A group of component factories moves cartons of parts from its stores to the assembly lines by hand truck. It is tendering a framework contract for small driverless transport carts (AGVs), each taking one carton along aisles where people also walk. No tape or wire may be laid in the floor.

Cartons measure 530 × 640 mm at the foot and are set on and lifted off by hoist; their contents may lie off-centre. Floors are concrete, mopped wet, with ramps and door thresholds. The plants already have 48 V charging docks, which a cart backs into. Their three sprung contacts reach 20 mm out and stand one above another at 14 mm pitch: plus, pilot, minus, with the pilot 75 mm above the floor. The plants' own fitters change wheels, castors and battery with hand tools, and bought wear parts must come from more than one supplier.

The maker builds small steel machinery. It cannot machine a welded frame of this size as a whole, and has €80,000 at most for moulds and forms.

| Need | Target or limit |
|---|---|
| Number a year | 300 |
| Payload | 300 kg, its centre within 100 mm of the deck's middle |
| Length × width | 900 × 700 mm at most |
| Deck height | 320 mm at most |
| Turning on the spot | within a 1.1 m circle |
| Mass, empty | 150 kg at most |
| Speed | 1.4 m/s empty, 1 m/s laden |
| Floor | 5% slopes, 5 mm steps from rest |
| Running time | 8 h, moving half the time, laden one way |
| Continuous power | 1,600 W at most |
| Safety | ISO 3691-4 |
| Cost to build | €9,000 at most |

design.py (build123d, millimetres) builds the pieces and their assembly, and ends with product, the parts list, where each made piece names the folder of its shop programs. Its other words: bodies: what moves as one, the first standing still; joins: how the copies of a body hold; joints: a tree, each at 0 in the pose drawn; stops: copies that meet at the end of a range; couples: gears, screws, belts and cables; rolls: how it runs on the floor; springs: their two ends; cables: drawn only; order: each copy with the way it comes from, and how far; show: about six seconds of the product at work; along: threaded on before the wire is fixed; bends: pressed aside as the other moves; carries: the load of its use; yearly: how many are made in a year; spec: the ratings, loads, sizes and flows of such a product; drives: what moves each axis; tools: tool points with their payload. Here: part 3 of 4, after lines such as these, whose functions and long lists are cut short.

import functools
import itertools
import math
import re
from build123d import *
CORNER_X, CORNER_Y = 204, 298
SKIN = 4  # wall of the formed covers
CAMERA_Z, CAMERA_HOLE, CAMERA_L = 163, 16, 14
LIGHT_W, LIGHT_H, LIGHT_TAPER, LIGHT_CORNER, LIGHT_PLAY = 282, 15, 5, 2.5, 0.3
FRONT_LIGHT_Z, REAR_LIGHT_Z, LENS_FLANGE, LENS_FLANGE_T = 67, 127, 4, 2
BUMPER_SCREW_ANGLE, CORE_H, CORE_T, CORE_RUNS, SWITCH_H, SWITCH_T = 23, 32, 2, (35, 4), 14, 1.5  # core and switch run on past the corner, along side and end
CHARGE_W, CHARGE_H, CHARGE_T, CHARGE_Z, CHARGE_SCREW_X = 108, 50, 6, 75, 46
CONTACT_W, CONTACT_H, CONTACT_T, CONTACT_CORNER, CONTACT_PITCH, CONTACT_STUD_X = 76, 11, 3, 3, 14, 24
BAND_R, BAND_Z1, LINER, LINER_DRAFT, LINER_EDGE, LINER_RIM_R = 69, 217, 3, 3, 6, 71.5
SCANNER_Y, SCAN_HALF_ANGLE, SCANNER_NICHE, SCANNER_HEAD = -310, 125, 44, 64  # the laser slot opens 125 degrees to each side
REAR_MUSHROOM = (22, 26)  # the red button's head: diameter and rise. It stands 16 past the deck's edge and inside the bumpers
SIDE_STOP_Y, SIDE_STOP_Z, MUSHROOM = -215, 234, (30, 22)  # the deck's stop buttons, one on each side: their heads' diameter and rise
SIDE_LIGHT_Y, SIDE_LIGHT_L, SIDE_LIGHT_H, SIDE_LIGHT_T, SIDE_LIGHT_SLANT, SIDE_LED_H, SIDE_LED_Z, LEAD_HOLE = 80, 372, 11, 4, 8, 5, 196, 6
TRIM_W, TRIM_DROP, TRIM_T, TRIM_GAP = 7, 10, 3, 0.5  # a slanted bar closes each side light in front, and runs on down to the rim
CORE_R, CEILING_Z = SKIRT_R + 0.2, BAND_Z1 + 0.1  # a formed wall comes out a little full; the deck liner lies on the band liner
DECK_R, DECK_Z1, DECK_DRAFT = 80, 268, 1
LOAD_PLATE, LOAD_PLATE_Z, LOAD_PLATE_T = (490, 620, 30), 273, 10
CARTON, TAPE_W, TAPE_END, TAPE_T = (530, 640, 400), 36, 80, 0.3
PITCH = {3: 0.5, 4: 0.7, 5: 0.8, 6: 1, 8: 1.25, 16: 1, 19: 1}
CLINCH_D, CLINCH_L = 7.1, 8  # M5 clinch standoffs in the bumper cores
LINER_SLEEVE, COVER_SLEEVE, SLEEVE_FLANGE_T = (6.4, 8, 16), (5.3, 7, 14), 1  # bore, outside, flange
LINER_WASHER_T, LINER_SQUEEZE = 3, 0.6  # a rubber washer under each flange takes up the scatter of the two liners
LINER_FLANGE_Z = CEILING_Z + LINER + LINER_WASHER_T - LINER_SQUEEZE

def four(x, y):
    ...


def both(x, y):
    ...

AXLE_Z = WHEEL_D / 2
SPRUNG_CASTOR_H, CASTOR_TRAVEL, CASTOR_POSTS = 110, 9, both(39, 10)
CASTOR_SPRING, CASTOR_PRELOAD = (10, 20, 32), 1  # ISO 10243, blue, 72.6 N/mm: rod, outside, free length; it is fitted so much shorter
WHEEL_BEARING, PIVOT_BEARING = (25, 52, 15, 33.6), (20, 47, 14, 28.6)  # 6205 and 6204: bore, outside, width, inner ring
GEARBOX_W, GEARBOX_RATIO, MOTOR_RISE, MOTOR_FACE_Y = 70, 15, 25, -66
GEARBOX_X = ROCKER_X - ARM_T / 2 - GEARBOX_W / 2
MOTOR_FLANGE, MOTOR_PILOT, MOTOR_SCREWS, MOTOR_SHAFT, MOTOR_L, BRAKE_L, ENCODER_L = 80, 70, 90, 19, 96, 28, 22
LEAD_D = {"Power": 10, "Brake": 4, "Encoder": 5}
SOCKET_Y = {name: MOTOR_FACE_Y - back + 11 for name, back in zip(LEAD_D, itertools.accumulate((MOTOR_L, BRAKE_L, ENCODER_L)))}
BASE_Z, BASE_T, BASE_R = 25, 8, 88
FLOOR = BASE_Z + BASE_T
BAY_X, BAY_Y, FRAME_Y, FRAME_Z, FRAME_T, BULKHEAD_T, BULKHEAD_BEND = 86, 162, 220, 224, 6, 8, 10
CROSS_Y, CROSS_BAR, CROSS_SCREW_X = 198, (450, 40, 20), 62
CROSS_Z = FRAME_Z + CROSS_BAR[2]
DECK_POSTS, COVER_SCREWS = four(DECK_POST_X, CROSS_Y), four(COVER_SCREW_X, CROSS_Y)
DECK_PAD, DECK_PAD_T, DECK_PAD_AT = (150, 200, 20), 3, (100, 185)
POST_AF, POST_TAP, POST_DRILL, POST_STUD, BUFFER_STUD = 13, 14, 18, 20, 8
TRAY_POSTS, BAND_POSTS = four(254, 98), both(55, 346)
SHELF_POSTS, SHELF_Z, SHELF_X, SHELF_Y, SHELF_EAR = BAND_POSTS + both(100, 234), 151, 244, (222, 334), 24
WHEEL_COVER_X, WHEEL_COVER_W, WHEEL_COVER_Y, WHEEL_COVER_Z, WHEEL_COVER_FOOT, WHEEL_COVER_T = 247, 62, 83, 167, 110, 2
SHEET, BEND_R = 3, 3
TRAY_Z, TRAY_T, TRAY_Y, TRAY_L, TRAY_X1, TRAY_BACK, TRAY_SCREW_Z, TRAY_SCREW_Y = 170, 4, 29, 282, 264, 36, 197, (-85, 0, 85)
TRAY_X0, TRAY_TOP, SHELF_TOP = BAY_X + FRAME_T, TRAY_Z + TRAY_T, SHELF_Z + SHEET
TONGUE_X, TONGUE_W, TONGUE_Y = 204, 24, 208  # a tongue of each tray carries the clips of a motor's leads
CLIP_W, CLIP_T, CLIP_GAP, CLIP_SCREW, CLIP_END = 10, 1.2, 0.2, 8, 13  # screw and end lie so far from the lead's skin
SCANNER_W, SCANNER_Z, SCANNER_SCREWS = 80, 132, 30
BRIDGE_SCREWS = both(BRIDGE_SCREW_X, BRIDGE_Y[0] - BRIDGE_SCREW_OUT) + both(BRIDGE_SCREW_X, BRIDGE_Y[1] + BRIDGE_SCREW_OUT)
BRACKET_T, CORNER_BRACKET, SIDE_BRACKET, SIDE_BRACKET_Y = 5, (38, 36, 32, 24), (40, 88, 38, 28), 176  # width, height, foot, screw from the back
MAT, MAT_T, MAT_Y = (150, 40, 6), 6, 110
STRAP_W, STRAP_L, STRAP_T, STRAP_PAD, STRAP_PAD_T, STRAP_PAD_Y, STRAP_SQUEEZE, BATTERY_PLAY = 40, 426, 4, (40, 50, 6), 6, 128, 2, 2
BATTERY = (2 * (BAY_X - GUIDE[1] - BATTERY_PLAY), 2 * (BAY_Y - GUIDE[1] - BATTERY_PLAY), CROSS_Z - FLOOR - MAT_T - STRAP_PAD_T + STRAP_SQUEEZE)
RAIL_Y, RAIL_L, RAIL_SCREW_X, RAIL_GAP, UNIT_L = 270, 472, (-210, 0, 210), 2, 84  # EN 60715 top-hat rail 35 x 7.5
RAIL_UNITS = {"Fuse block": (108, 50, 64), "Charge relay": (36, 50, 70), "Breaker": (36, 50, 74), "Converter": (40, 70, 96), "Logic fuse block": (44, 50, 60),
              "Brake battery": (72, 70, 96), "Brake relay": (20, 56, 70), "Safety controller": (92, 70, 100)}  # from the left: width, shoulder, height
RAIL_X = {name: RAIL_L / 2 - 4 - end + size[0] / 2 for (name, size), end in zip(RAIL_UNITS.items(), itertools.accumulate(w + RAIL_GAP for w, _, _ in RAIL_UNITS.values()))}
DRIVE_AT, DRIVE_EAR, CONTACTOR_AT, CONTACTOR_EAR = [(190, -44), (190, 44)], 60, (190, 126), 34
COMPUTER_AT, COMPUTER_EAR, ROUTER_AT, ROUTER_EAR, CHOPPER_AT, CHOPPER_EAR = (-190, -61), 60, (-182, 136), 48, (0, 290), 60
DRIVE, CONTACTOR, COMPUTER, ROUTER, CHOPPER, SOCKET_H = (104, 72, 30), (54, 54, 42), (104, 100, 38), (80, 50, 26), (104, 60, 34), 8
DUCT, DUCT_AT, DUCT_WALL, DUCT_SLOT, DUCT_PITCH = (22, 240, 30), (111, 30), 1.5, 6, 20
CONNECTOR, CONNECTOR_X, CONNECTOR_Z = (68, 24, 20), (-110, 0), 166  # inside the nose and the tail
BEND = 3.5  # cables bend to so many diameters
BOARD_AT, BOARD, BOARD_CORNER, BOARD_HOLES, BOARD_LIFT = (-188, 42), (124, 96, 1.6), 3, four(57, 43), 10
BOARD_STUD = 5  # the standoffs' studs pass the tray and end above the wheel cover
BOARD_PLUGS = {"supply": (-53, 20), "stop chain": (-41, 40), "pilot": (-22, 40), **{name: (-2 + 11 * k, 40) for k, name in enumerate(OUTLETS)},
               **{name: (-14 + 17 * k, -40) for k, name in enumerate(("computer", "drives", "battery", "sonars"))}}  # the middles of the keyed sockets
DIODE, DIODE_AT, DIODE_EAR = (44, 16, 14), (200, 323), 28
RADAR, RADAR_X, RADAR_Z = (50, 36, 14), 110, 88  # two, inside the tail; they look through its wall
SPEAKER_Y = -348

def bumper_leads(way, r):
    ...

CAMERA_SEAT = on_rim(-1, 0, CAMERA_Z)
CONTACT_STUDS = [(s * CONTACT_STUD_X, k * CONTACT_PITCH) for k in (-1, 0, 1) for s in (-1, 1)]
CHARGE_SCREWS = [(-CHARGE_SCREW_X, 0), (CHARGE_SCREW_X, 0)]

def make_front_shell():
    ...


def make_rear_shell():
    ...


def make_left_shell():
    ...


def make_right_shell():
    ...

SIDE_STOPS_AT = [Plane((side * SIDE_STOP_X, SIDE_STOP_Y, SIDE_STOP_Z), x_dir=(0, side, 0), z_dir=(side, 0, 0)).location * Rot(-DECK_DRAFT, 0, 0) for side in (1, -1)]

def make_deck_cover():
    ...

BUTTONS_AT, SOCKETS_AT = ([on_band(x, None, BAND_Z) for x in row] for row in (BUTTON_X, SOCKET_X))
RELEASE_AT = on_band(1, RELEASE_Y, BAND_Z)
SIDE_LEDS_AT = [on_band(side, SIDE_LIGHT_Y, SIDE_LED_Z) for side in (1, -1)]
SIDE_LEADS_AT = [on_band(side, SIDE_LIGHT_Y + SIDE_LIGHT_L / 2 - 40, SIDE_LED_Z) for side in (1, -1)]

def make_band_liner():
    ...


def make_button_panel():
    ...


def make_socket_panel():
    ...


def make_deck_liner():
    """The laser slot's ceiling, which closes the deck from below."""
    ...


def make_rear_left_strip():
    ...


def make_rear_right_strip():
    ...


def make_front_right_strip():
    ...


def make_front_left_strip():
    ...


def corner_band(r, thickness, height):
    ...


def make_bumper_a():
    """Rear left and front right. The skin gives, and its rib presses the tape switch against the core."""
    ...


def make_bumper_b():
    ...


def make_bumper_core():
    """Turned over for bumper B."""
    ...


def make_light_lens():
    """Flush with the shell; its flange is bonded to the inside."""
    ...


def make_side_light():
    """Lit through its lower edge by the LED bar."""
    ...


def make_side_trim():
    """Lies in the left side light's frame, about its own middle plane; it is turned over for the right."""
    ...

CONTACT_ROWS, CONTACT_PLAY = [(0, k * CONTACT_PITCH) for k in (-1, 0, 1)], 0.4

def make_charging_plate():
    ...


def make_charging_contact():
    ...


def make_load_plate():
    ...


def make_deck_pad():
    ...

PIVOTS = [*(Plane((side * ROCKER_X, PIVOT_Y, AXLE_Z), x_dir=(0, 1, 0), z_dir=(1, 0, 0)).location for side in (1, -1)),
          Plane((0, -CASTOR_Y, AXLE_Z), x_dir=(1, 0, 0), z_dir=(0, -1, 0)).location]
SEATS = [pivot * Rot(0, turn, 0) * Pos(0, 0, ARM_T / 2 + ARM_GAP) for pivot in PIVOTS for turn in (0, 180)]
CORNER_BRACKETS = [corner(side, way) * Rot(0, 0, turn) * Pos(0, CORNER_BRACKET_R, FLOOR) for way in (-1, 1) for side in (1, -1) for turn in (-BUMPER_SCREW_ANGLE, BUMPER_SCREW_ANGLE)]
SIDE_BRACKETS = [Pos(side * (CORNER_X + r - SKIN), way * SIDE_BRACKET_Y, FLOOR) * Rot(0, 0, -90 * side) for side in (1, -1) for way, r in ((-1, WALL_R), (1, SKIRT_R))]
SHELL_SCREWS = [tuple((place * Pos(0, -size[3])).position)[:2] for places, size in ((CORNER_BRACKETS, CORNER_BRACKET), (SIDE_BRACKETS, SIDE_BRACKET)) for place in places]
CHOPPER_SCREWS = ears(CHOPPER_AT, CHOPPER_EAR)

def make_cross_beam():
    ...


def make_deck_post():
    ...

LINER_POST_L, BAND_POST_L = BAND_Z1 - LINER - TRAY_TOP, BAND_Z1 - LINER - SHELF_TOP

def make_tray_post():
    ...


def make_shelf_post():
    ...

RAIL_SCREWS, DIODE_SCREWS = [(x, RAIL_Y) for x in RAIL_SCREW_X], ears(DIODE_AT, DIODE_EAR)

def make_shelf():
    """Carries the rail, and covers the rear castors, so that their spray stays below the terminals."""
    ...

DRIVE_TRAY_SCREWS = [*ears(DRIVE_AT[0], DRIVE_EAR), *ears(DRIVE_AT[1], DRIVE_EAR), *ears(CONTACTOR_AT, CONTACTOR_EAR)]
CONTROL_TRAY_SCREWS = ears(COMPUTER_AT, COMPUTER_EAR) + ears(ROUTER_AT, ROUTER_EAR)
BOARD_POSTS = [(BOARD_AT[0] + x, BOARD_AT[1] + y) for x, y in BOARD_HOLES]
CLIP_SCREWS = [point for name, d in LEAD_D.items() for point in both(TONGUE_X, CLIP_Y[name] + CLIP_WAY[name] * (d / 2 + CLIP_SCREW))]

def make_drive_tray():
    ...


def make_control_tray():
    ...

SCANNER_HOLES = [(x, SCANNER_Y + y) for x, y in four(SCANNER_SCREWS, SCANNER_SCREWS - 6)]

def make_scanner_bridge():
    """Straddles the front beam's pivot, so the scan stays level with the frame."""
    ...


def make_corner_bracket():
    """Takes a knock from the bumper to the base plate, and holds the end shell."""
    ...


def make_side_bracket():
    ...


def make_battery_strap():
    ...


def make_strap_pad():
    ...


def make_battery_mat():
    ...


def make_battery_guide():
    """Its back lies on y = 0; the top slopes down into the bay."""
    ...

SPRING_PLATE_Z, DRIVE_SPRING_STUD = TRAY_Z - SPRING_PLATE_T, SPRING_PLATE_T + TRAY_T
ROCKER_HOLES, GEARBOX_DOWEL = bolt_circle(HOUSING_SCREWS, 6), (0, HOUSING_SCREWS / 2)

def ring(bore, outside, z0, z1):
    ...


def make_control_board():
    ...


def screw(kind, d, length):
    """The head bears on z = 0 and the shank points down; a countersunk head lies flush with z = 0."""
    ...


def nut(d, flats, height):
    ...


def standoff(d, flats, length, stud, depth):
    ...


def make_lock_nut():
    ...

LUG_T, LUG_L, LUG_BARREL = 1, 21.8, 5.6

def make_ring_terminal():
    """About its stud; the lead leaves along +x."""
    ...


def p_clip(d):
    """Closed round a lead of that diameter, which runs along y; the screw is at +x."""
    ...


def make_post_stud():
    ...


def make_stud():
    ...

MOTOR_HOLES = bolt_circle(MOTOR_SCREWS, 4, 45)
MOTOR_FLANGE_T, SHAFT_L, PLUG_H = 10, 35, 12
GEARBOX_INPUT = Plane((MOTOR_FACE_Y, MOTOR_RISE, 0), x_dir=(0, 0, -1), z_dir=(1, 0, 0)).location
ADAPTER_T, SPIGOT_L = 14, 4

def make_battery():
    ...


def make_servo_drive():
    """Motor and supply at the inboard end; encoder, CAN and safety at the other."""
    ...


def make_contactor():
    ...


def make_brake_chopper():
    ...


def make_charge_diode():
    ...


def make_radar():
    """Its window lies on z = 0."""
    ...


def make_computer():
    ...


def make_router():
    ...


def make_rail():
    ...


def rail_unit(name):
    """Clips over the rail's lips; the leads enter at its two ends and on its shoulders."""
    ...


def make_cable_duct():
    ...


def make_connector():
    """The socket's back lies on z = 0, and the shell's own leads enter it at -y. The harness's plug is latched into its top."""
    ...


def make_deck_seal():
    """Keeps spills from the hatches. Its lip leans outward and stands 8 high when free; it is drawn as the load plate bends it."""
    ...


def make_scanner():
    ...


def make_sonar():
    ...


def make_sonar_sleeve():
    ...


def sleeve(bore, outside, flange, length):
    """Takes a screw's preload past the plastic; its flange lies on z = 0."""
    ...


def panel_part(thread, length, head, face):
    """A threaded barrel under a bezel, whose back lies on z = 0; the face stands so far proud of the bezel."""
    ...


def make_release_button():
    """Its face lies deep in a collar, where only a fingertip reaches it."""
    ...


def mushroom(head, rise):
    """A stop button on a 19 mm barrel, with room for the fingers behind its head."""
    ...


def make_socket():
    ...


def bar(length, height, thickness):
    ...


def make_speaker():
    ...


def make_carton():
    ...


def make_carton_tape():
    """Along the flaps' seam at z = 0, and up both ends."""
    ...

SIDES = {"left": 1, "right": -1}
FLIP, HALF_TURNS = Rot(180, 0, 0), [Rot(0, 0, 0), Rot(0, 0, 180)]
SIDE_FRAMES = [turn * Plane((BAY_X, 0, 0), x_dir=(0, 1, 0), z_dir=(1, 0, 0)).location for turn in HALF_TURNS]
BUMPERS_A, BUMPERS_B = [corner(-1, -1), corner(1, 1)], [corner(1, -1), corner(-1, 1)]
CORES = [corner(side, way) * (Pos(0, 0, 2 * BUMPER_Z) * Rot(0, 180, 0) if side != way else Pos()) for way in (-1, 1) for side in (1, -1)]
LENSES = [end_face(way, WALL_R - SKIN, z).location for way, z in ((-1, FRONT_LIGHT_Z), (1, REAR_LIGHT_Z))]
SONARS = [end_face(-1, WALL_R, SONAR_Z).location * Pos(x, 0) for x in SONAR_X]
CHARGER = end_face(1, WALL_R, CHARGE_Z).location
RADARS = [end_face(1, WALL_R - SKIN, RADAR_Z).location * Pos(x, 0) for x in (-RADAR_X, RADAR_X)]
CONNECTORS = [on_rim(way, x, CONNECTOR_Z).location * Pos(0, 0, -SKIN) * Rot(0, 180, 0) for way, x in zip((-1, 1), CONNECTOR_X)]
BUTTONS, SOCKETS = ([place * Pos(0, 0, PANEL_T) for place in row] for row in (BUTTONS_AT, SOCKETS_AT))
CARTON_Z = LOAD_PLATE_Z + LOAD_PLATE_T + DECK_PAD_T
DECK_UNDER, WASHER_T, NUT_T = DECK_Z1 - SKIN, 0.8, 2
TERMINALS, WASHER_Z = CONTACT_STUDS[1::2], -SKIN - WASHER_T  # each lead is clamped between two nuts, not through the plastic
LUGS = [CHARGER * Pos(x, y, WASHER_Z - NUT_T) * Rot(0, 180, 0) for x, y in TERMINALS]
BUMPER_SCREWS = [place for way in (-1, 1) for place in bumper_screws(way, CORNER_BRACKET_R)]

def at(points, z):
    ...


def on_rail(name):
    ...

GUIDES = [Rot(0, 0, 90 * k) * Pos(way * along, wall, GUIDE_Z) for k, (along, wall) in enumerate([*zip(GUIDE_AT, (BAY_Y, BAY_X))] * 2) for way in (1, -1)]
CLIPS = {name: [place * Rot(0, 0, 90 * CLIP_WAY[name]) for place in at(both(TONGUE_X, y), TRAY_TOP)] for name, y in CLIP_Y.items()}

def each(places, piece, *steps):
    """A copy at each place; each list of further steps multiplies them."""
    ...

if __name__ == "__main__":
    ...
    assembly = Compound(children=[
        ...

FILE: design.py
        *each(at(TRAY_POSTS, FLOOR + WHEEL_COVER_T), make_tray_post()),  # Tray post
        *each(at(TRAY_POSTS + SHELF_POSTS, BASE_Z), make_post_stud(), [FLIP]),  # Post stud, thread lock
        make_drive_tray(),  # Drive tray-1
        HALF_TURNS[1] * make_control_tray(),  # Control tray-1
        *each(SIDE_FRAMES, screw("ISO7380", 6, 10), at([(y, TRAY_SCREW_Z) for y in TRAY_SCREW_Y], FRAME_T + TRAY_T)),  # Tray screw, thread lock
        *each(at(TRAY_POSTS, TRAY_TOP), standoff(6, POST_AF, LINER_POST_L, 12, 12)),  # Liner standoff
        *each(at(both(*DUCT_AT), TRAY_TOP), make_cable_duct()),  # Cable duct
        *each(at(SHELF_POSTS, FLOOR), make_shelf_post()),  # Shelf post
        Pos(0, 0, SHELF_Z) * make_shelf(),  # Shelf-1
        *each(at(BAND_POSTS, SHELF_TOP), standoff(6, POST_AF, BAND_POST_L, 12, 12)),  # Band standoff
        *each(at(SHELF_POSTS[2:], SHELF_TOP), screw("ISO7380", 6, 12)),  # Shelf screw, thread lock
        *each(at(DRIVE_AT, TRAY_TOP), make_servo_drive()),  # Servo drive
        Pos(*CONTACTOR_AT, TRAY_TOP) * make_contactor(),  # Contactor-1
        Pos(*COMPUTER_AT, TRAY_TOP) * make_computer(),  # Computer-1
        Pos(*ROUTER_AT, TRAY_TOP) * make_router(),  # Router-1
        Pos(*CHOPPER_AT, FLOOR) * make_brake_chopper(),  # Brake chopper-1
        Pos(*DIODE_AT, SHELF_TOP) * make_charge_diode(),  # Charge diode-1
        *each(at(DRIVE_TRAY_SCREWS + CONTROL_TRAY_SCREWS, TRAY_TOP + 3) + at(CHOPPER_SCREWS, FLOOR + 3) + at(DIODE_SCREWS, SHELF_TOP + 3), screw("ISO4762", 4, 8)),  # Unit screw, thread lock
        *each(CLIPS["Power"], p_clip(LEAD_D["Power"])),  # Power lead clip
        *each(CLIPS["Brake"], p_clip(LEAD_D["Brake"])),  # Brake lead clip
        *each(CLIPS["Encoder"], p_clip(LEAD_D["Encoder"])),  # Encoder lead clip
        *each(at(CLIP_SCREWS, TRAY_TOP + 2 * CLIP_T + CLIP_GAP), screw("ISO7380", 4, 8)),  # Clip screw, thread lock

        *each(at(BOARD_POSTS, TRAY_TOP), standoff(3, 5.5, BOARD_LIFT, BOARD_STUD, 6)),  # Board standoff
        Pos(*BOARD_AT, TRAY_TOP + BOARD_LIFT) * make_control_board(),  # Control board-1
        *each(at(BOARD_POSTS, TRAY_TOP + BOARD_LIFT + BOARD[2]), screw("ISO4762", 3, 6)),  # Board screw
        Pos(0, RAIL_Y, SHELF_TOP) * make_rail(),  # Rail-1
        *each(at(RAIL_SCREWS, SHELF_TOP + 1), screw("ISO7380", 5, 8)),  # Rail screw, thread lock
        on_rail("Fuse block") * rail_unit("Fuse block"),  # Fuse block-1
        on_rail("Charge relay") * rail_unit("Charge relay"),  # Charge relay-1
        on_rail("Breaker") * rail_unit("Breaker"),  # Breaker-1
        on_rail("Converter") * rail_unit("Converter"),  # Converter-1
        on_rail("Logic fuse block") * rail_unit("Logic fuse block"),  # Logic fuse block-1
        on_rail("Brake battery") * rail_unit("Brake battery"),  # Brake battery-1
        on_rail("Brake relay") * rail_unit("Brake relay"),  # Brake relay-1
        on_rail("Safety controller") * rail_unit("Safety controller"),  # Safety controller-1
        make_scanner_bridge(),  # Scanner bridge-1
        *each(at(BRIDGE_SCREWS, FLOOR + SHEET), screw("ISO7380", 6, 10)),  # Bridge screw, thread lock
        Pos(0, SCANNER_Y, SCANNER_Z) * make_scanner(),  # Laser scanner-1
        *each(at(SCANNER_HOLES, SCANNER_Z - SHEET), screw("ISO7380", 5, 10), [FLIP]),  # Scanner screw, thread lock
        make_front_shell(),  # Front shell-1
        make_rear_shell(),  # Rear shell-1
        make_left_shell(),  # Left shell-1
        make_right_shell(),  # Right shell-1
        *each(CORNER_BRACKETS, make_corner_bracket()),  # Corner bracket
        *each(SIDE_BRACKETS, make_side_bracket()),  # Side bracket
        *each(at(SHELL_SCREWS, BASE_Z), screw("ISO10642", 6, 16), [FLIP]),  # Shell screw, thread lock
        *each(CONNECTORS, make_connector()),  # Shell connector
        *each(BUMPERS_A, make_bumper_a()),  # Bumper A
        *each(BUMPERS_B, make_bumper_b()),  # Bumper B
        *each(CORES, make_bumper_core()),  # Bumper core
        *each(CORES, corner_band(CORE_R + CORE_T, SWITCH_T, SWITCH_H)),  # Bumper switch
        *each(BUMPER_SCREWS, ring(5, CLINCH_D, 0, CLINCH_L), [Pos(0, 0, CLINCH_L) * FLIP]),  # Bumper standoff
        *each(BUMPER_SCREWS, screw("ISO7380", 5, 12), [Pos(0, 0, -BRACKET_T) * FLIP]),  # Bumper screw, thread lock
        *each(LENSES, make_light_lens()),  # Light lens
        *each(LENSES, bar(LIGHT_W - 20, 10, 3), [Pos(0, 0, -LENS_FLANGE_T) * FLIP]),  # End LED bar
        *each(SONARS, make_sonar_sleeve()),  # Sensor sleeve
        *each(SONARS, make_sonar()),  # Ultrasonic sensor
        CAMERA_SEAT.location * panel_part(16, CAMERA_L, 20, 0.6),  # Camera-1
        *each(RADARS, make_radar(), [FLIP]),  # Rear radar
        CHARGER * make_charging_plate(),  # Charging plate-1
        *each([CHARGER], make_charging_contact(), at(CONTACT_ROWS, CHARGE_T - CONTACT_T)),  # Charging contact
        *each([CHARGER], make_stud(), at(CONTACT_STUDS, CHARGE_T), [FLIP]),  # Contact stud
        *each([CHARGER], screw("ISO7380", 4, 20), at(CHARGE_SCREWS, CHARGE_T)),  # Charging plate screw
        *each([CHARGER], ring(4.3, 9, 0, WASHER_T), at(CONTACT_STUDS + CHARGE_SCREWS, WASHER_Z)),  # Contact washer
        *each([CHARGER], nut(4, 7, NUT_T), at(TERMINALS, WASHER_Z - NUT_T)),  # Contact nut
        *each(LUGS, make_ring_terminal()),  # Ring terminal
        *each([CHARGER], make_lock_nut(), at(TERMINALS, WASHER_Z - NUT_T - LUG_T) + at(CONTACT_STUDS[::2] + CHARGE_SCREWS, WASHER_Z), [FLIP]),  # Lock nut
        make_band_liner(),  # Band liner-1
        BUTTONS_AT[1] * make_button_panel(),  # Button panel-1
        SOCKETS_AT[1] * make_socket_panel(),  # Socket panel-1
        BUTTONS[0] * panel_part(19, 32, 22, 1.5),  # Start button-1
        BUTTONS[1] * mushroom(*REAR_MUSHROOM),  # Emergency stop button-1
        BUTTONS[2] * panel_part(19, 32, 22, 1),  # Power switch-1
        RELEASE_AT * make_release_button(),  # Brake release button-1
        *each(SIDE_STOPS_AT, mushroom(*MUSHROOM)),  # Side stop button
        *each([*BUTTONS_AT, RELEASE_AT, *each(SIDE_STOPS_AT, Pos(0, 0, LINER - SKIN))], nut(19, 22, 3), [Pos(0, 0, -LINER - 3)]),  # Button nut
        SOCKETS[0] * make_socket(),  # Charge socket-1
        *each(SOCKETS[1:], make_socket()),  # Service socket
        *each([CAMERA_SEAT.location * Pos(0, 0, LINER - SKIN), *SOCKETS_AT], nut(16, 19, 3), [Pos(0, 0, -LINER - 3)]),  # Panel nut
        *each(SIDE_LEDS_AT, bar(SIDE_LIGHT_L, SIDE_LED_H, SIDE_LIGHT_T)),  # Side LED bar
        *each(SIDE_LEDS_AT, make_side_light(), [Pos(0, SIDE_LED_H / 2)]),  # Side light
        *each([place * Pos(0, SIDE_LED_H / 2, TRIM_T / 2) * Rot(0, turn, 0) for place, turn in zip(SIDE_LEDS_AT, (0, 180))], make_side_trim()),  # Side trim
        Pos(0, 0, CEILING_Z) * make_deck_liner(),  # Deck liner-1
        *each(at(TRAY_POSTS + BAND_POSTS, CEILING_Z + LINER), ring(*LINER_SLEEVE[1:], 0, LINER_WASHER_T)),  # Liner washer
        *each(at(TRAY_POSTS + BAND_POSTS, LINER_FLANGE_Z), sleeve(*LINER_SLEEVE, LINER_FLANGE_Z - BAND_Z1 + LINER)),  # Liner sleeve
        *each(at(TRAY_POSTS + BAND_POSTS, LINER_FLANGE_Z + SLEEVE_FLANGE_T), screw("ISO7380", 6, 16)),  # Liner screw
        Pos(0, SPEAKER_Y, CEILING_Z + LINER) * make_speaker(),  # Speaker-1
        *each(at([(0, CROSS_Y), (0, -CROSS_Y)], FRAME_Z), make_cross_beam()),  # Cross beam
        *each(at(four(CROSS_SCREW_X, CROSS_Y), CROSS_Z), screw("ISO4762", 8, 30)),  # Cross beam screw, thread lock
        *each(at([(0, MAT_Y), (0, -MAT_Y)], FLOOR), make_battery_mat()),  # Battery mat
        *each(GUIDES, make_battery_guide()),  # Battery guide
        Pos(0, 0, FLOOR + MAT_T) * make_battery(),  # Battery-1
        Pos(0, 0, CROSS_Z) * make_battery_strap(),  # Battery strap-1
        *each(at([(0, STRAP_PAD_Y), (0, -STRAP_PAD_Y)], CROSS_Z - STRAP_PAD_T), make_strap_pad()),  # Strap pad
        *each(at([(0, CROSS_Y), (0, -CROSS_Y)], CROSS_Z + STRAP_T), screw("ISO7380", 6, 12)),  # Strap screw, thread lock
        *each(at(COVER_SCREWS, CROSS_Z), standoff(5, 12, DECK_UNDER - CROSS_Z, 8, 10)),  # Cover standoff
        make_deck_cover(),  # Deck cover-1
        *each(at(COVER_SCREWS, DECK_Z1), sleeve(*COVER_SLEEVE, SKIN)),  # Cover sleeve
        *each(at(COVER_SCREWS, DECK_Z1 + SLEEVE_FLANGE_T), screw("ISO7380", 5, 12)),  # Cover screw
        Pos(CORNER_X, -CORNER_Y) * HALF_TURNS[1] * make_front_left_strip(),  # Front left strip-1
        Pos(-CORNER_X, -CORNER_Y) * HALF_TURNS[1] * make_front_right_strip(),  # Front right strip-1
        Pos(CORNER_X, CORNER_Y) * make_rear_left_strip(),  # Rear left strip-1
        Pos(-CORNER_X, CORNER_Y) * make_rear_right_strip(),  # Rear right strip-1
        Pos(0, 0, DECK_Z1) * make_deck_seal(),  # Deck seal-1
        *each(at(DECK_POSTS, CROSS_Z), make_deck_post()),  # Deck post
        Pos(0, 0, LOAD_PLATE_Z) * make_load_plate(),  # Load plate-1
        *each(at(DECK_POSTS, LOAD_PLATE_Z + LOAD_PLATE_T), screw("ISO10642", 8, 50)),  # Load plate screw, thread lock
        *each(at(four(*DECK_PAD_AT), LOAD_PLATE_Z + LOAD_PLATE_T), make_deck_pad()),  # Deck pad
        Pos(0, 0, CARTON_Z) * make_carton(),  # Carton-1
        *each([Pos(0, 0, CARTON_Z), Pos(0, 0, CARTON_Z + CARTON[2]) * FLIP], make_carton_tape()),  # Carton tape
    ])


# ---- Wiring
# Red and black are single cores, 7 mm for 10 mm2 and 5 mm for 6 mm2; every other cable has all the cores of its load. The motors' are 4 x 2.5 mm2.
# The runs lie in the two ducts and the grommets, and are tied into looms between them; the ties are not drawn
# 48 V, 60 A (120 A for 10 s): battery > breaker 63 A > fuse block > 32 A to each pole of the contactor > its servo drive, 20 A (60 A for 3 s) > motor.
#   The resistors across the poles keep the drives' capacitors charged. 32 A > brake chopper, which takes the braking energy when the pack is full.
# 48 V charging: contacts > charge relay > fuse 40 A. The middle contact is the dock's pilot and goes to the board,
#   which can close that relay only while the pilot is there; off the dock the contacts are dead.
#   By hand: charge socket > blocking diode > fuse 15 A, so the socket's poles are dead. The plug bridges two more pins, which go to the safety controller:
#   while it is in, with or without mains, the drives stay in STO and the brakes on, and once it is out the start button must be pressed.
# 24 V, 10 A: fuse 10 A > converter > 4 A each to computer 1 A, router 0.2 A, control board 1.3 A, brake battery 0.3 A and safety controller 2.5 A.
#   The controller feeds the scanner, the radars, the contactor's coil, both brakes (0.5 A each) and the drives' logic, so the encoders count through every stop.
# Safety controller: one cable to each drive carries that logic supply, two STO channels, the stop request and the encoder's repeat.
#   By these speeds it picks the fields. The scanner guards the way ahead; the two radars guard 300 mm behind the whole tail, where a stop from 0.3 m/s takes 60.
#   Their range shrinks as the dock nears; over the last 50 mm, where no leg fits, they are muted and the cart creeps at 0.03 m/s, with 0.2 J.
#   The drives speed up at 0.5 m/s2, and make every stop themselves (category 1), at 2 m/s2 ahead and 1.5 in reverse; STO and brakes follow at rest, or after 0.8 s.
#   After a stop by scanner or radar the cart starts again by itself, 2 s after the field is clear.
#   Stop buttons and bumpers also drop the contactor, until the start button resets it and the mirror contact has shown the contactor open.
# Brakes: safe output > brake relay > brake, with varistors and no diode, so they fall in 30 ms.
#   Release, 24 V, 1.1 A: brake battery > rear stop's third contact > both side stops' third contacts > release button > that relay's coil and its make contacts.
#   The brakes lift only while the button is held, with the cart on, off or flat, and the relay's third pole holds the drives in STO. 100 N then push the laden cart.
#   Letting go, or any stop button, drops the relay and cuts the brakes' feed.
# Control board: switches the charge relay and four lights, makes its own 5 V and 3.3 V, and joins computer, drives, battery and sonars by CAN.
# Computer: scanner and router by Ethernet, camera by USB (5 V, 0.2 A), speaker. The power switch works the battery's enable input. There is no fan.
# Every lead of the nose and the tail ends in that shell's connector, and takes its contacts once it is threaded. The harness has slack there,
# so that the shell is drawn off 35 mm, which bares the latch. Panel parts and lights plug in at their backs.
RED, DARK, ORANGE, GREY, BLUE, SAFETY = "red rubber", "black rubber", "orange rubber", "grey rubber", "blue rubber", "yellow rubber"
FRONT, REAR, NOSE, TAIL = -1, 1, 0, 1
cables = []


def cable(d, finish, start, way, end, on="frame"):
    """way lists the legs: "z230" runs to z = 230, a bare "x" or "xy" to the end's own x or x and y. A cable to a rocker hangs free over its last two bends."""
    corners = [Vector(start)]
    for leg in way.split():
        to = dict(re.findall(r"([xyz])(-?\d*)", leg))
        corners.append(Vector(*(float(to[axis] or last) if axis in to else now for axis, now, last in zip("xyz", corners[-1], end))))
    ways, r = [(b - a).normalized() for a, b in zip(corners, corners[1:])], BEND * d
    points = [(corners[0], ways[0])]
    for corner_at, a, b in zip(corners[1:], ways, ways[1:]):
        back = r * math.tan(math.radians(a.get_angle(b)) / 2)
        points += [(corner_at - a * back, a), (corner_at + b * back, b)]
    points = points[:None if on == "frame" else -3] + [(corners[-1], ways[-1])]
    points = points[:1] + [this for this, following in zip(points[1:], points[2:]) if min((this[0] - other[0]).length for other in (following, points[0])) > 1.5] + points[-1:]
    cables.append({"d": d, "finish": finish, "through": [[on if k == len(points) else "frame", [round(v, 2) for v in p], [round(v, 3) for v in w]] for k, (p, w) in enumerate(points, 1)]})


def rail_end(name, end, across, height=None):
    """In a rail unit's front or rear end at that height, or else on the shoulder there."""
    return RAIL_X[name] + across, RAIL_Y + end * (UNIT_L / 2 - (0 if height else 8)), SHELF_TOP + (height or RAIL_UNITS[name][1])


def unit_end(place, top, x, y):
    return place[0] + x, place[1] + y, top + SOCKET_H


def back_of(place, depth, x=0, y=0):
    return tuple((place * Pos(x, y, -depth)).position)


def motor_lead(name, lead, finish, start, way):
    """Runs on through its clip, and hangs in a loop from the tongue's edge down to its socket."""
    side, d = SIDES[name], LEAD_D[lead]
    cable(d, finish, start, f"{way} x{side * (TONGUE_X + TONGUE_W / 2 + BEND * d):.0f} yz x",
          (side * (GEARBOX_X + MOTOR_FLANGE / 2 - 1 + PLUG_H), SOCKET_Y[lead], AXLE_Z + MOTOR_RISE), f"{name} rocker")


def lug_end(k):
    return tuple((LUGS[k] * Pos(LUG_L, 0, LUG_BARREL / 2)).position)


def plug(shell, x):
    return tuple((CONNECTORS[shell] * Pos(x, 0, CONNECTOR[2])).position)


def socket(shell, x):
    return tuple((CONNECTORS[shell] * Pos(x, -CONNECTOR[1] / 2, 0.3 * CONNECTOR[2])).position)


def board_end(name):
    return BOARD_AT[0] + BOARD_PLUGS[name][0], BOARD_AT[1] + BOARD_PLUGS[name][1], TRAY_TOP + BOARD_LIFT + BOARD[2]


fuses, relay, breaker, converter, logic, brake_battery, brake_relay, safety = (functools.partial(rail_end, name) for name in RAIL_UNITS)
left_drive, right_drive, contactor, computer, router = (functools.partial(unit_end, place, TRAY_TOP + size[2]) for place, size in (
    (DRIVE_AT[0], DRIVE), (DRIVE_AT[1], DRIVE), (CONTACTOR_AT, CONTACTOR), (COMPUTER_AT, COMPUTER), (ROUTER_AT, ROUTER)))
chopper, diode = functools.partial(unit_end, CHOPPER_AT, FLOOR + CHOPPER[2]), functools.partial(unit_end, DIODE_AT, SHELF_TOP + DIODE[2])
BATTERY_TOP = FLOOR + MAT_T + BATTERY[2]
SWITCH_LEADS = [place.position for way in (FRONT, REAR) for place in bumper_leads(way, CORE_R + CORE_T)]
# Power
cable(7, RED, (46, 135, BATTERY_TOP + 12), "y204 xy z", breaker(FRONT, 10))
cable(7, DARK, (37, 135, BATTERY_TOP + 12), "y204 xy z", breaker(FRONT, -10))
cable(7, RED, breaker(REAR, 10), "z232 x z", fuses(REAR, -44))
cable(7, DARK, breaker(REAR, -10), "z244 x z", fuses(REAR, -28))
cable(5, RED, fuses(FRONT, 38, 42), "y216 x226y204 y z242 x z", contactor(0, 16))
cable(5, RED, fuses(FRONT, -30, 42), "y210 x106 y z242 x z", contactor(-16, 16))
cable(5, RED, contactor(-16, -16), "z260 y x138 z234 xz222 z", right_drive(-42, 26))
cable(5, RED, contactor(0, -16), "z260 y x z", left_drive(-42, 26))
cable(5, DARK, fuses(FRONT, -40, 30), "y186 x112y162 y z230 x z", right_drive(-42, 14))
cable(5, DARK, fuses(FRONT, -48, 30), "y218 y210z180 y194 x108y174 y z230 x z", left_drive(-42, 14))
cable(5, RED, fuses(FRONT, -20, 42), "y220 y208z208 y182 x98 z146 y232 x y z", chopper(42, -8))
cable(5, DARK, fuses(FRONT, -20, 30), "y182 z220 x96 y218 z148 x132 y x z", chopper(42, 8))
cable(6, DARK, fuses(FRONT, -10, 42), "y202 x120 x106z x y", converter(FRONT, -10, 30))
# Charging
cable(5, RED, relay(REAR, 10, 30), "y330 x y", fuses(REAR, -20, 30))
cable(5, DARK, relay(REAR, 10, 20), "y330 x y", fuses(REAR, -20, 20))
cable(5, RED, relay(REAR, -10, 8), "y335 z198 x z y", plug(TAIL, 26))
cable(5, DARK, relay(REAR, 0, 8), "y330 z210 x66 z x y", plug(TAIL, 16))
cable(6, DARK, fuses(REAR, -4), "z228 xy z", diode(14, 0))
cable(6, DARK, diode(-14, 0), "z260 x152 x144y312 x z y", back_of(SOCKETS[0], 26, -2))
cable(3, SAFETY, safety(REAR, 28), "z246 y322 x z y", back_of(SOCKETS[0], 26, 4))
cable(3, GREY, board_end("pilot"), "z214 y106 x-236 y306 z156 y330 x y346 y352z y", plug(TAIL, -6))
cable(3, GREY, board_end("charge relay"), "z212 y118 z246 x-122 y324 z222 x68 z x y", relay(REAR, -10, 22))
# Motors, encoders and brakes
motor_lead("left", "Power", ORANGE, left_drive(-42, -10), "z250 y-124 z180")
motor_lead("right", "Power", ORANGE, right_drive(-42, -10), "z250 x128y-10 y-125 y-195z193 x-132 y-124z180")
motor_lead("left", "Encoder", GREY, left_drive(40, -24), "z230 y-136 x176 z178 y")
motor_lead("right", "Encoder", GREY, right_drive(40, -24), "z230 x116 z188 y x-122 x-134z178")
motor_lead("left", "Brake", DARK, brake_relay(FRONT, 4, 42), "y170 z230 x114 y14 z194 y x168 x184z177")
motor_lead("right", "Brake", DARK, brake_relay(FRONT, 4, 28), "y182 y158z206 y x-176 z177")
cable(4, SAFETY, safety(REAR, 22, 10), "y326 x y", brake_relay(REAR, 0, 10))
cable(3, BLUE, brake_battery(REAR, -20, 20), "y324 x z y", back_of(BUTTONS[1], 32, -5))
cable(3, BLUE, back_of(BUTTONS[1], 32, 5), "y324 z230 y346 x241 y x", back_of(SIDE_STOPS_AT[0], 32, 4, -4))
cable(3, BLUE, back_of(SIDE_STOPS_AT[0], 32, 4, 4), "x238 y250 z y x", back_of(RELEASE_AT, 22, -4))
cable(3, BLUE, back_of(RELEASE_AT, 22, 4), "x236 y339 x166 x158y325 x138 z230 x-95 xy z", brake_relay(REAR, 4))
# 24 V
cable(6, DARK, converter(REAR, 8, 34), "y334 x y", logic(REAR, 8, 34))
cable(4, DARK, logic(REAR, -12, 30), "y326 x y", brake_battery(REAR, 16, 30))
cable(5, DARK, logic(FRONT, -14, 44), "y206 x-106 x-118z x y", safety(FRONT, 38, 54))
cable(4, DARK, logic(FRONT, -14, 32), "y186 x-106 y z214 x z", board_end("supply"))
cable(4, DARK, logic(FRONT, -4, 32), "y218 y208z194 y188 x-114 y z234 x z", computer(40, 32))
cable(4, DARK, logic(FRONT, -4, 44), "y200 x-118 y z226 x z", router(24, 0))
# Stop chain
cable(7, SAFETY, safety(FRONT, 26, 42), "y216 y200z184 y164 z238 x102 y60 x154 y x z", left_drive(40, 22))
cable(7, SAFETY, safety(FRONT, 14, 30), "y172 z238 x y z", right_drive(40, 22))
cable(4, SAFETY, safety(FRONT, 2, 54), "y164 z180 x-152 z230 x94 x104z238 x176 y x z", contactor(18, 0))
cable(5, SAFETY, safety(FRONT, 38, 28), "y162 x-110 y-234 x-84 x-58z x y", (18, SCANNER_Y + SCANNER_W / 2 + 12, SCANNER_Z + 24))
cable(4, SAFETY, safety(FRONT, -38, 42), "y218 y194z220 y xz", board_end("stop chain"))
cable(4, SAFETY, safety(REAR, 16), "z250 x z230 y316z218 z y", back_of(BUTTONS[1], 32))
cable(3, GREY, safety(REAR, 38), "z230 y316z242 z260 x z y", back_of(BUTTONS[0], 32))
cable(4, SAFETY, safety(FRONT, -10, 42), "y210 x-166 y178 x-146 x-130z180 x-104 y-222 z233 x120 y-310 x234 y x", back_of(SIDE_STOPS_AT[0], 32))  # its loop lets the deck cover be lifted
cable(5, SAFETY, back_of(SIDE_STOPS_AT[0], 32, -2, 5), "x230 y-262 x-230 y x", back_of(SIDE_STOPS_AT[1], 32, 2, 5))  # its six cores put all three contacts of the right stop in series with the left one's
cable(4, SAFETY, safety(FRONT, -22, 30), "y212 z220 x-116 z188 y-100 y-110z180 y-250 x-150 y-286 x y-330 y-350z y", plug(NOSE, 24))
cable(6, SAFETY, safety(REAR, 6, 8), "y334 x-150 x-140z x y", plug(TAIL, -26))  # rear bumpers and radars
# Data
cable(4, BLUE, board_end("computer"), "z208 y6z216 z234 x y z", computer(-40, 32))
cable(4, BLUE, board_end("drives"), "z236 y-174 x172 y-136 x y z", left_drive(40, -6))
cable(4, BLUE, left_drive(40, 2), "z236 y z", right_drive(40, -2))
cable(4, BLUE, board_end("battery"), "z y x", (-60, 114, BATTERY_TOP + 8))
cable(3, GREY, back_of(BUTTONS[2], 32), "y314 x-118 z y x", (-60, 126, BATTERY_TOP + 8))
cable(5, BLUE, computer(-40, 0), "z260 x y z", router(0, 0))
cable(5, BLUE, router(-24, 0), "z260 x-102 y318 x z y", back_of(SOCKETS[1], 26))
cable(5, BLUE, safety(REAR, -20), "z260 x-176 x-156y324 x z y", back_of(SOCKETS[2], 26))
cable(5, BLUE, computer(40, -32), "z238 x-96 y-124 z y-240 x y", (-18, SCANNER_Y + SCANNER_W / 2 + 12, SCANNER_Z + 24))
cable(3, DARK, computer(-40, -32), "z232 x-184 y-170 x-120 z208 y-218 z154 y-246 x-170 y-320 x y-334 y-346z y", plug(NOSE, -24))
cable(3, DARK, computer(40, 0), "z260 y-320 x z y", (0, SPEAKER_Y + 15, CEILING_Z + LINER + 12))
cable(3, GREY, board_end("sonars"), "z212 x-130 y-208 z y-232 x-190 y-326 x y", plug(NOSE, 8))
# Lights
cable(4, GREY, board_end("front light"), "z220 y-156 x-138 y-196z182 y-200z166 y-240 x-178 y-298 x y-334 y-342z y", plug(NOSE, -8))
cable(4, GREY, board_end("rear light"), "z224 y142 x-114 z260 y318 z x y", plug(TAIL, -16))
cable(4, GREY, board_end("left light"), "z218 y122 z260 x-96 y x234 z x", SIDE_LEADS_AT[0].position)
cable(4, GREY, board_end("right light"), "z222 x-230 y180 y206z y x", SIDE_LEADS_AT[1].position)
# Inside the nose
for one, following in zip(SONARS, SONARS[1:]):
    cable(3, GREY, back_of(one, 16, 4), "y-358 x y", back_of(following, 16, -4))
cable(3, GREY, socket(NOSE, 28), "z136 x y-348 z y", back_of(SONARS[0], 16, -4))
cable(4, GREY, socket(NOSE, -8), "z98 y-360z86 z x y", back_of(LENSES[NOSE], 5, -70))
cable(3, DARK, socket(NOSE, -28), "z136 x-64 x-44y-352 x z y", back_of(CAMERA_SEAT.location, CAMERA_L))
cable(3, SAFETY, socket(NOSE, -18), "z120 x206 x228y-350 x256 z xy", SWITCH_LEADS[0])
cable(3, SAFETY, socket(NOSE, 18), "z132 x-206 x-228y-350 x-256 z xy", SWITCH_LEADS[1])
# Inside the tail
cable(5, RED, socket(TAIL, 4), "z132 x58 z96 x34 x26y x14 x4z x", lug_end(2))
cable(4, GREY, socket(TAIL, 12), "z136 y344 z y x", lug_end(1))
cable(5, DARK, socket(TAIL, 20), "z140 y340z108 z y x", lug_end(0))
cable(4, GREY, socket(TAIL, -16), "z x-78 x-90y360 x y", back_of(LENSES[TAIL], 5, 110))
cable(3, SAFETY, socket(TAIL, 28), "z138 x52 x74y350 x256 z xy", SWITCH_LEADS[2])
cable(3, SAFETY, socket(TAIL, -28), "z132 x-134 x-156y350 x-256 z xy", SWITCH_LEADS[3])
cable(3, SAFETY, socket(TAIL, -4), "z112 x30 x38y356 x z y", back_of(RADARS[0], RADAR[2]))
cable(3, SAFETY, socket(TAIL, -10), "z112 x-62 x-80y354 x z y", back_of(RADARS[1], RADAR[2]))


# ---- Product
def made(material, finish, **more):
    return {"material": material, "finish": finish, **more}


def bought(name, finish, material, grams, **more):
    return {"bought": name, "finish": finish, "material": material, "grams": grams, **more}


def thread(d, start, end, male=False):
    return {"male": male, "d": d, "pitch": PITCH[d], "from": list(start), "to": list(end)}


def tapped(d, points, z0, z1):
    return [thread(d, (x, y, z0), (x, y, z1)) for x, y in points]


def barrel(d):
    return [thread(d, (0, 0, 0), (0, 0, -12), True)]


def some(name, first, last=None):
    return [f"{name}-{n}" for n in range(first, (last or first) + 1)]


def share(name, k, count=1):
    """The k-th set of count copies."""
    return some(name, k * count + 1, (k + 1) * count)


def put(copies, way=None, travel=60, **more):
    copies = [copies] if isinstance(copies, str) else copies
    return {"put": copies, "from": list(way), "travel": travel, **more} if way else {"put": copies, **more}


def normal(place, sign=1):
    return [round(sign * v, 6) for v in Plane(place).z_dir]


YELLOW, BLACK, COATED = "#f2cd13 plastic", "black plastic", "dark grey paint"
S235, S355, TURNING = "mild steel S235", "structural steel S355", "free-cutting steel 11SMnPb30"
MOTOR = "brushless servo motor 48 V 750 W, 80 mm flange, 2.4 N m, 3000 rpm, with 24 V spring brake 3.2 N m and 2500-line encoder"
GEARBOX = "right-angle two-stage hypoid gearbox 15:1, hollow output 20 mm, 100 N m"
CASTOR = "twin-wheel swivel castor 75 mm polyurethane, top plate 100 x 85, holes 80 x 60, 150 kg"
SPRUNG_CASTOR = f"sprung {CASTOR}; two die springs, each 72.6 N/mm, free length {CASTOR_SPRING[2]}; {CASTOR_TRAVEL} mm of travel"
MADE = {
    "Base plate": made(S235, COATED),
    "Side frame": made(S235, COATED), "Bulkhead": made(S235, COATED), "Gusset": made(S235, COATED),
    "Cross beam": made(S235, "zinc steel"),
    "Rocker": made(S355, "#35507a paint"), "Castor beam": made(S355, "#35507a paint"), "Castor pad": made(S235, "#35507a paint"),
    "Pivot pin": made("steel C45", "steel"), "Bearing seat": made(S235, "blackened steel"),
    "Bearing housing": made(TURNING, "blackened steel"), "Axle": made("alloy steel 42CrMo4", "steel"), "Bearing spacer": made(TURNING, "steel"),
    "Wheel hub": made("aluminium 6061-T6", "aluminium"), "Wheel tread": made("TPU", "#b4451e plastic"),
    "Wheel cover": made(S235, "zinc steel"), "Drive tray": made(S235, "zinc steel"), "Control tray": made(S235, "zinc steel"),
    "Scanner bridge": made(S235, "zinc steel"), "Battery strap": made(S235, "zinc steel"), "Battery mat": made("rubber EPDM", "black rubber"),
    "Tray post": made(TURNING, "zinc steel"), "Shelf post": made(TURNING, "zinc steel"), "Shelf": made(S235, "zinc steel"),
    "Deck post": made(TURNING, "blackened steel"), "Load plate": made("aluminium 6061-T6", "black"), "Deck pad": made("rubber EPDM", "black rubber"),
    "Front shell": made("ABS", YELLOW), "Rear shell": made("ABS", YELLOW), "Left shell": made("ABS", YELLOW), "Right shell": made("ABS", YELLOW),
    "Deck cover": made("ABS", YELLOW), "Band liner": made("ABS", BLACK), "Deck liner": made("ABS", BLACK),
    **{f"{name} strip": made("rubber EPDM", "black rubber") for name in ("Front left", "Front right", "Rear left", "Rear right")},
    "Corner bracket": made(S235, "zinc steel"), "Side bracket": made(S235, "zinc steel"),
    "Bumper A": made("rubber EPDM", "black rubber"), "Bumper B": made("rubber EPDM", "black rubber"), "Bumper core": made(S235, "zinc steel"),
    "Light lens": made("acrylic", "#dfe1ec plastic"), "Side light": made("acrylic", "#1c1c50 plastic"),
    "Charging plate": made("acetal (POM)", "#70737a plastic"), "Charging contact": made("copper", "#787b82 nickel"),
    "Control board": made("FR4", "green"), "Strap pad": made("foam", "black rubber"), "Battery guide": made("PA6", "white plastic"),
    "Button panel": made("ABS", BLACK), "Socket panel": made("ABS", BLACK), "Spring plate": made(S235, "zinc steel"), "Side trim": made("ABS", YELLOW),
}

STANDARD = {
    "Seat dowel": "ISO2338 6x16", "Seat screw, thread lock": "ISO4762 M8x20", "Castor screw, thread lock": "ISO4762 M8x16", "Wheel screw, thread lock": "ISO4762 M8x16",
    "Motor screw, thread lock": "ISO4762 M6x20", "Housing screw, thread lock": "ISO4762 M6x40", "Tray screw, thread lock": "ISO7380 M6x10", "Unit screw, thread lock": "ISO4762 M4x8",
    "Post stud, thread lock": "ROD M6x20", "Clip screw, thread lock": "ISO7380 M4x8", "Gearbox screw, thread lock": "ISO4762 M6x30", "Gearbox dowel": "ISO2338 6x26",
    "Shelf screw, thread lock": "ISO7380 M6x12",
    "Board screw": "ISO4762 M3x6", "Rail screw, thread lock": "ISO7380 M5x8", "Bridge screw, thread lock": "ISO7380 M6x10", "Scanner screw, thread lock": "ISO7380 M5x10",
    "Shell screw, thread lock": "ISO10642 M6x16", "Bumper screw, thread lock": "ISO7380 M5x12", "Bumper standoff": "STANDOFF M5x8", "Contact stud": "STUD M4x20",
    "Contact washer": "ISO7089 M4", "Contact nut": "ISO4035 M4", "Lock nut": "ISO10511 M4", "Liner screw": "ISO7380 M6x16", "Cross beam screw, thread lock": "ISO4762 M8x30",
    "Strap screw, thread lock": "ISO7380 M6x12", "Cover screw": "ISO7380 M5x12", "Load plate screw, thread lock": "ISO10642 M8x50",
    "Pivot bearing inner ring": "BEARING 6204", "Pivot bearing outer ring": "BEARING 6204", "Wheel bearing inner ring": "BEARING 6205", "Wheel bearing outer ring": "BEARING 6205",
}
GEARBOX_THREADS = [*tapped(6, ROCKER_HOLES, GEARBOX_W / 2, GEARBOX_W / 2 - 12), *tapped(6, ROCKER_HOLES, -GEARBOX_W / 2, 12 - GEARBOX_W / 2),
                   *[thread(6, *(tuple((GEARBOX_INPUT * Pos(x, y, z)).position) for z in (0, ADAPTER_T - 1))) for x, y in MOTOR_HOLES]]
UNITS = {
    "Motor stator": bought(MOTOR, "black paint", "aluminium", 1700), "Motor rotor": bought(MOTOR, "steel", "steel", 850),
    "Motor brake": bought(MOTOR, "dark grey paint", "steel", 650), "Motor encoder": bought(MOTOR, BLACK, "plastic", 150),
    "Gearbox case": bought(GEARBOX, "aluminium", "aluminium", 2800, threads=GEARBOX_THREADS),
    "Gearbox input": bought(GEARBOX, "steel", "steel", 160), "Gearbox output": bought(GEARBOX, "steel", "steel", 440),
    "Castor plate": bought(CASTOR, "zinc steel", "steel", 600),
    "Castor fork": bought(CASTOR, "zinc steel", "steel", 460), "Castor wheel": bought(CASTOR, "#b4451e plastic", "polyurethane", 380),
    "Sprung castor plate": bought(SPRUNG_CASTOR, "zinc steel", "steel", 600), "Sprung castor yoke": bought(SPRUNG_CASTOR, "zinc steel", "steel", 390),
    "Castor spring": bought(SPRUNG_CASTOR, "#2a62b0 paint", "spring steel", 28), "Sprung castor fork": bought(SPRUNG_CASTOR, "zinc steel", "steel", 270),
    "Sprung castor wheel": bought(SPRUNG_CASTOR, "#b4451e plastic", "polyurethane", 380),
    "Charging plate screw": {"bought": "ISO7380 M4x20", "finish": "stainless steel"},
    "Ring terminal": bought("insulated crimp lug with an M4 eye, for 4 to 6 mm2", "yellow plastic", "copper, tinned", 2),
    **{f"{name} lead clip": bought(f"nylon P-clip {d} mm, 10 wide, M4, black", BLACK, "pa6", 0.8, flexible=True) for name, d in LEAD_D.items()},
    "Cable duct": bought("open slotted wiring duct 22 x 30, 240 long, self-adhesive", "grey plastic", "PVC", 36),
    "Shell connector": bought("keyed, latching plug and socket: two 40 A poles and 24 signal poles, with crimp contacts", "#3a3c40 plastic", "PA6", 45),
    "Deck seal": bought("EPDM V-profile lip seal 8 x 8, lip 1 thick, self-adhesive, 2.1 m", "black rubber", "rubber", 40),
    "Bore circlip": bought("bore circlip DIN 472 52 x 2, groove 55 x 2.15", "blackened spring steel", "spring steel", 9),
    "Shaft circlip": bought("shaft circlip DIN 471 25 x 1.2, groove 23.9 x 1.3", "blackened spring steel", "spring steel", 2),
    "Shaft seal": bought("rotary shaft seal 35 x 55 x 7, type AS, nbr", "black rubber", "rubber", 20),
    "Axle key": bought("parallel key DIN6885 A 6 x 6 x 32, steel C45", "bright steel", "steel C45", 9),
    "Buffer": bought("urethane rubber buffer 20 x 15, 92 Shore A, 1100 N/mm, stud M6 x 8", "black rubber", "rubber", 12, threads=[thread(6, (0, 0, 0), (0, 0, -BUFFER_STUD), True)]),
    "Drive spring": bought("urethane rubber spring 20 x 32, 92 Shore A, 500 N/mm, stud M6 x 12", "red rubber", "rubber", 20, threads=[thread(6, (0, 0, 0), (0, 0, -DRIVE_SPRING_STUD), True)]),
    "Grommet": bought("rubber grommet for a 36 mm hole in 6 mm plate", "black rubber", "rubber", 5),
    "Earthing brush": bought("carbon-fibre static discharge brush, stud M6", "black", "brass", 12, threads=[thread(6, (0, 0, 0), (0, 0, -BUFFER_STUD), True)]),
    "Board standoff": bought(f"male-female hexagon standoff M3 x 10 + {BOARD_STUD}, brass", "brass", "brass", 2, threads=[thread(3, (0, 0, 0), (0, 0, -BOARD_STUD), True), thread(3, (0, 0, 10), (0, 0, 4))]),
    "Cover standoff": bought("male-female hexagon standoff M5 x 20 + 8, 12 across flats, brass", "brass", "brass", 20, threads=[thread(5, (0, 0, 0), (0, 0, -8), True), thread(5, (0, 0, 20), (0, 0, 10))]),
    **{f"{name} standoff": bought(f"male-female hexagon standoff M6 x {length} + 12, steel", "zinc steel", "steel", round(1.1 * length),
                                  threads=[thread(6, (0, 0, 0), (0, 0, -12), True), thread(6, (0, 0, length), (0, 0, length - 12))])
       for name, length in (("Liner", LINER_POST_L), ("Band", BAND_POST_L))},
    "Liner washer": bought("EPDM washer 8 x 16 x 3", "black rubber", "rubber", 0.5),
    "Liner sleeve": bought("flanged compression limiter for M6, 8 x 8.5", "zinc steel", "steel", 2), "Cover sleeve": bought("flanged compression limiter for M5, 7 x 4", "zinc steel", "steel", 2),
    "Battery": bought("LiFePO4 battery pack 48 V 30 Ah, 60 A, 120 A for 10 s, with protection board (BMS) and thermistor", "#2a62b0 paint", "steel", 16000),
    "Servo drive": bought("servo drive 48 V, 20 A rated, 60 A for 3 s, CANopen, with 24 V logic input, two-channel STO and encoder output", "#30343a paint", "aluminium", 420),
    "Contactor": bought("two-pole DC contactor 48 V 2 x 80 A, 24 V coil, mirror contact, with a 47 ohm precharge resistor across each pole", BLACK, "plastic", 420),
    "Brake chopper": bought("sealed brake chopper 58 V with its 2 ohm resistor, 1.6 kW for 2 s", "aluminium", "aluminium", 480),
    "Computer": bought("fanless navigation computer 24 V 25 W", "aluminium", "aluminium", 800),
    "Router": bought("industrial Wi-Fi router 24 V 5 W with built-in aerials", "light grey plastic", "plastic", 160),
    "Rail": bought("top-hat rail EN 60715 35 x 7.5", "zinc steel", "steel", 165),
    "Breaker": bought("two-pole DC circuit breaker 63 A", "white plastic", "plastic", 240),
    "Charge relay": bought("two-pole charge relay 48 V 40 A, 24 V coil", "light grey plastic", "plastic", 220),
    "Fuse block": bought("six-way fuse block 48 V with return terminals: 3 x 32 A, 40 A, 15 A and 10 A", "#e07020 plastic", "plastic", 380),
    "Logic fuse block": bought("five-way fused terminal block 24 V with return terminals, 4 A each", "#e07020 plastic", "plastic", 90),
    "Converter": bought("DC-DC converter 48 V to 24 V, 10 A", "aluminium", "aluminium", 520),
    "Safety controller": bought("modular safety controller 24 V 6 W, PL e, 96 terminals, with tape-switch and OSSD inputs, two-axis speed monitor and 2 A safe outputs", "yellow plastic", "plastic", 620),
    "Brake relay": bought("three-pole changeover relay with forced contacts, 24 V coil, 6 A, with a varistor for each brake", "light grey plastic", "plastic", 110),
    "Brake battery": bought("buffer module 24 V 2 A with its own fused 0.8 Ah lead battery and charger", "#30343a paint", "plastic", 950),
    "Laser scanner": bought("safety laser scanner 270 degrees, 24 V 6 W, with switched fields", "#26262a plastic", "aluminium", 700, threads=tapped(5, [(x, y - SCANNER_Y) for x, y in SCANNER_HOLES], 0, 10)),
    "Ultrasonic sensor": bought("ultrasonic sensor 40 kHz, 24 V, 18 mm barrel, bus type", "#c9ccd6 paint", "aluminium", 14),
    "Rear radar": bought("60 GHz radar presence sensor, 120 degree fan, 24 V 1.5 W, switched range, two OSSD outputs", BLACK, "plastic", 30),
    "Charge diode": bought("cased blocking diode module (ideal diode) 60 V 20 A, with return terminals", "aluminium", "aluminium", 35),
    "Sensor sleeve": bought("rubber sleeve for an 18 mm sensor", "black rubber", "rubber", 1),
    "Camera": bought("USB camera in an M16 barrel, 5 V 1 W", "#101438 plastic", "aluminium", 12, threads=barrel(16)),
    "Bumper switch": bought("tape switch 14 x 1.5, four-wire, 24 V", "yellow plastic", "plastic", 4),
    "End LED bar": bought("LED bar 24 V 3 W, 262 mm", "white plastic", "aluminium", 15), "Side LED bar": bought("side-lit LED bar 24 V 3 W, 372 mm", "#f4eeb8 plastic", "plastic", 12),
    "Speaker": bought("boxed speaker 8 ohm 3 W", BLACK, "plastic", 45),
    "Start button": bought("lit push button 19 mm, green, 24 V, 1 NO", "#20c040 plastic", "plastic", 20, threads=barrel(19)),
    "Emergency stop button": bought("turn-to-release emergency stop button 19 mm, red 22 mm mushroom head, 24 V 3 A, 3 NC", "#e01818 plastic", "plastic", 28, threads=barrel(19)),
    "Side stop button": bought("turn-to-release emergency stop button 19 mm, red 30 mm mushroom head, 24 V 3 A, 3 NC", "#e01818 plastic", "plastic", 30, threads=barrel(19)),
    "Brake release button": bought("momentary (hold-to-run) push button 19 mm in a guard collar, blue, 24 V 3 A, 1 NO", "#2050d0 plastic", "plastic", 20, threads=barrel(19)),
    "Power switch": bought("latching power switch 19 mm, 24 V 3 A, to the battery's enable input", "#202226 plastic", "plastic", 20, threads=barrel(19)),
    "Charge socket": bought("capped charging socket M16: two poles 48 V 15 A, and two interlock pins that the plug bridges", "#55585e plastic", "plastic", 16, threads=barrel(16)),
    "Service socket": bought("capped Ethernet socket M16", "#3a3c40 plastic", "plastic", 14, threads=barrel(16)),
    "Button nut": bought("panel nut M19 x 1", "nickel", "brass", 3, threads=[thread(19, (0, 0, 0), (0, 0, 3))]),
    "Panel nut": bought("panel nut M16 x 1", "nickel", "brass", 3, threads=[thread(16, (0, 0, 0), (0, 0, 3))]),
    "Carton": bought("cardboard carton 530 x 640 x 400", "#d9b878 paint", "card", 1100, prop=True),
    "Carton tape": bought("paper packing tape 36 mm", "#a5834e paint", "card", 5, prop=True),
}
ABOVE, BELOW, AHEAD, BEHIND = (0, 0, 1), (0, 0, -1), (0, -1, 0), (0, 1, 0)
CASTOR_NAMES = ["rear left", "rear right", "front left", "front right"]
ARMS = {"left rocker": "Rocker-1", "right rocker": "Rocker-2", "front beam": "Castor beam-1"}
bodies, joints, joins, couples, drives, stops, springs, bends = {"frame": ["Base plate-1"]}, [], [], [], [], [], [], []


def hinge(name, on, place, axis, **more):
    joints.append({"name": name, "type": "hinge", "on": on, "moves": name, "at": list(place), "axis": list(axis), **more})


def join(copies, others, how):
    """Joins each copy to its own of the others, or all to the one."""
    joins.extend([a, b, how] for a, b in zip(copies, [others] * len(copies) if isinstance(others, str) else others))


def pivot_steps(k):
    return [put(f"Pivot pin-{k + 1}", normal(PIVOTS[k])),
            *(put([f"Pivot bearing {which} ring-{n + 1}" for which in ("inner", "outer")], normal(SEATS[n]), 30) for n in (2 * k, 2 * k + 1))]


def seat_steps(k):
    """The arm is held in its place. Each seat is set down beside it, and slid over its dowel on to the bearing."""
    slide = PIVOT_BEARING[2] + 4
    return [*(put(f"Bearing seat-{n + 1}", path=[[slide * v for v in normal(SEATS[n])], [0, 0, 200]]) for n in (2 * k, 2 * k + 1)),
            put(share("Seat screw, thread lock", k, 4), ABOVE, 200)]


def castor_parts(k):
    """The copies of a castor, from its plate down to its wheel."""
    if k < 2:
        return [f"Castor {part}-{k + 1}" for part in ("plate", "fork", "wheel")]
    plate, yoke, fork, wheel = (f"Sprung castor {part}-{k - 1}" for part in ("plate", "yoke", "fork", "wheel"))
    return [plate, yoke, *share("Castor spring", k - 2, 2), fork, wheel]


def castor_steps(k):
    return [put(castor_parts(k), BELOW), put(share("Castor screw, thread lock", k, 4), BELOW, 100)]
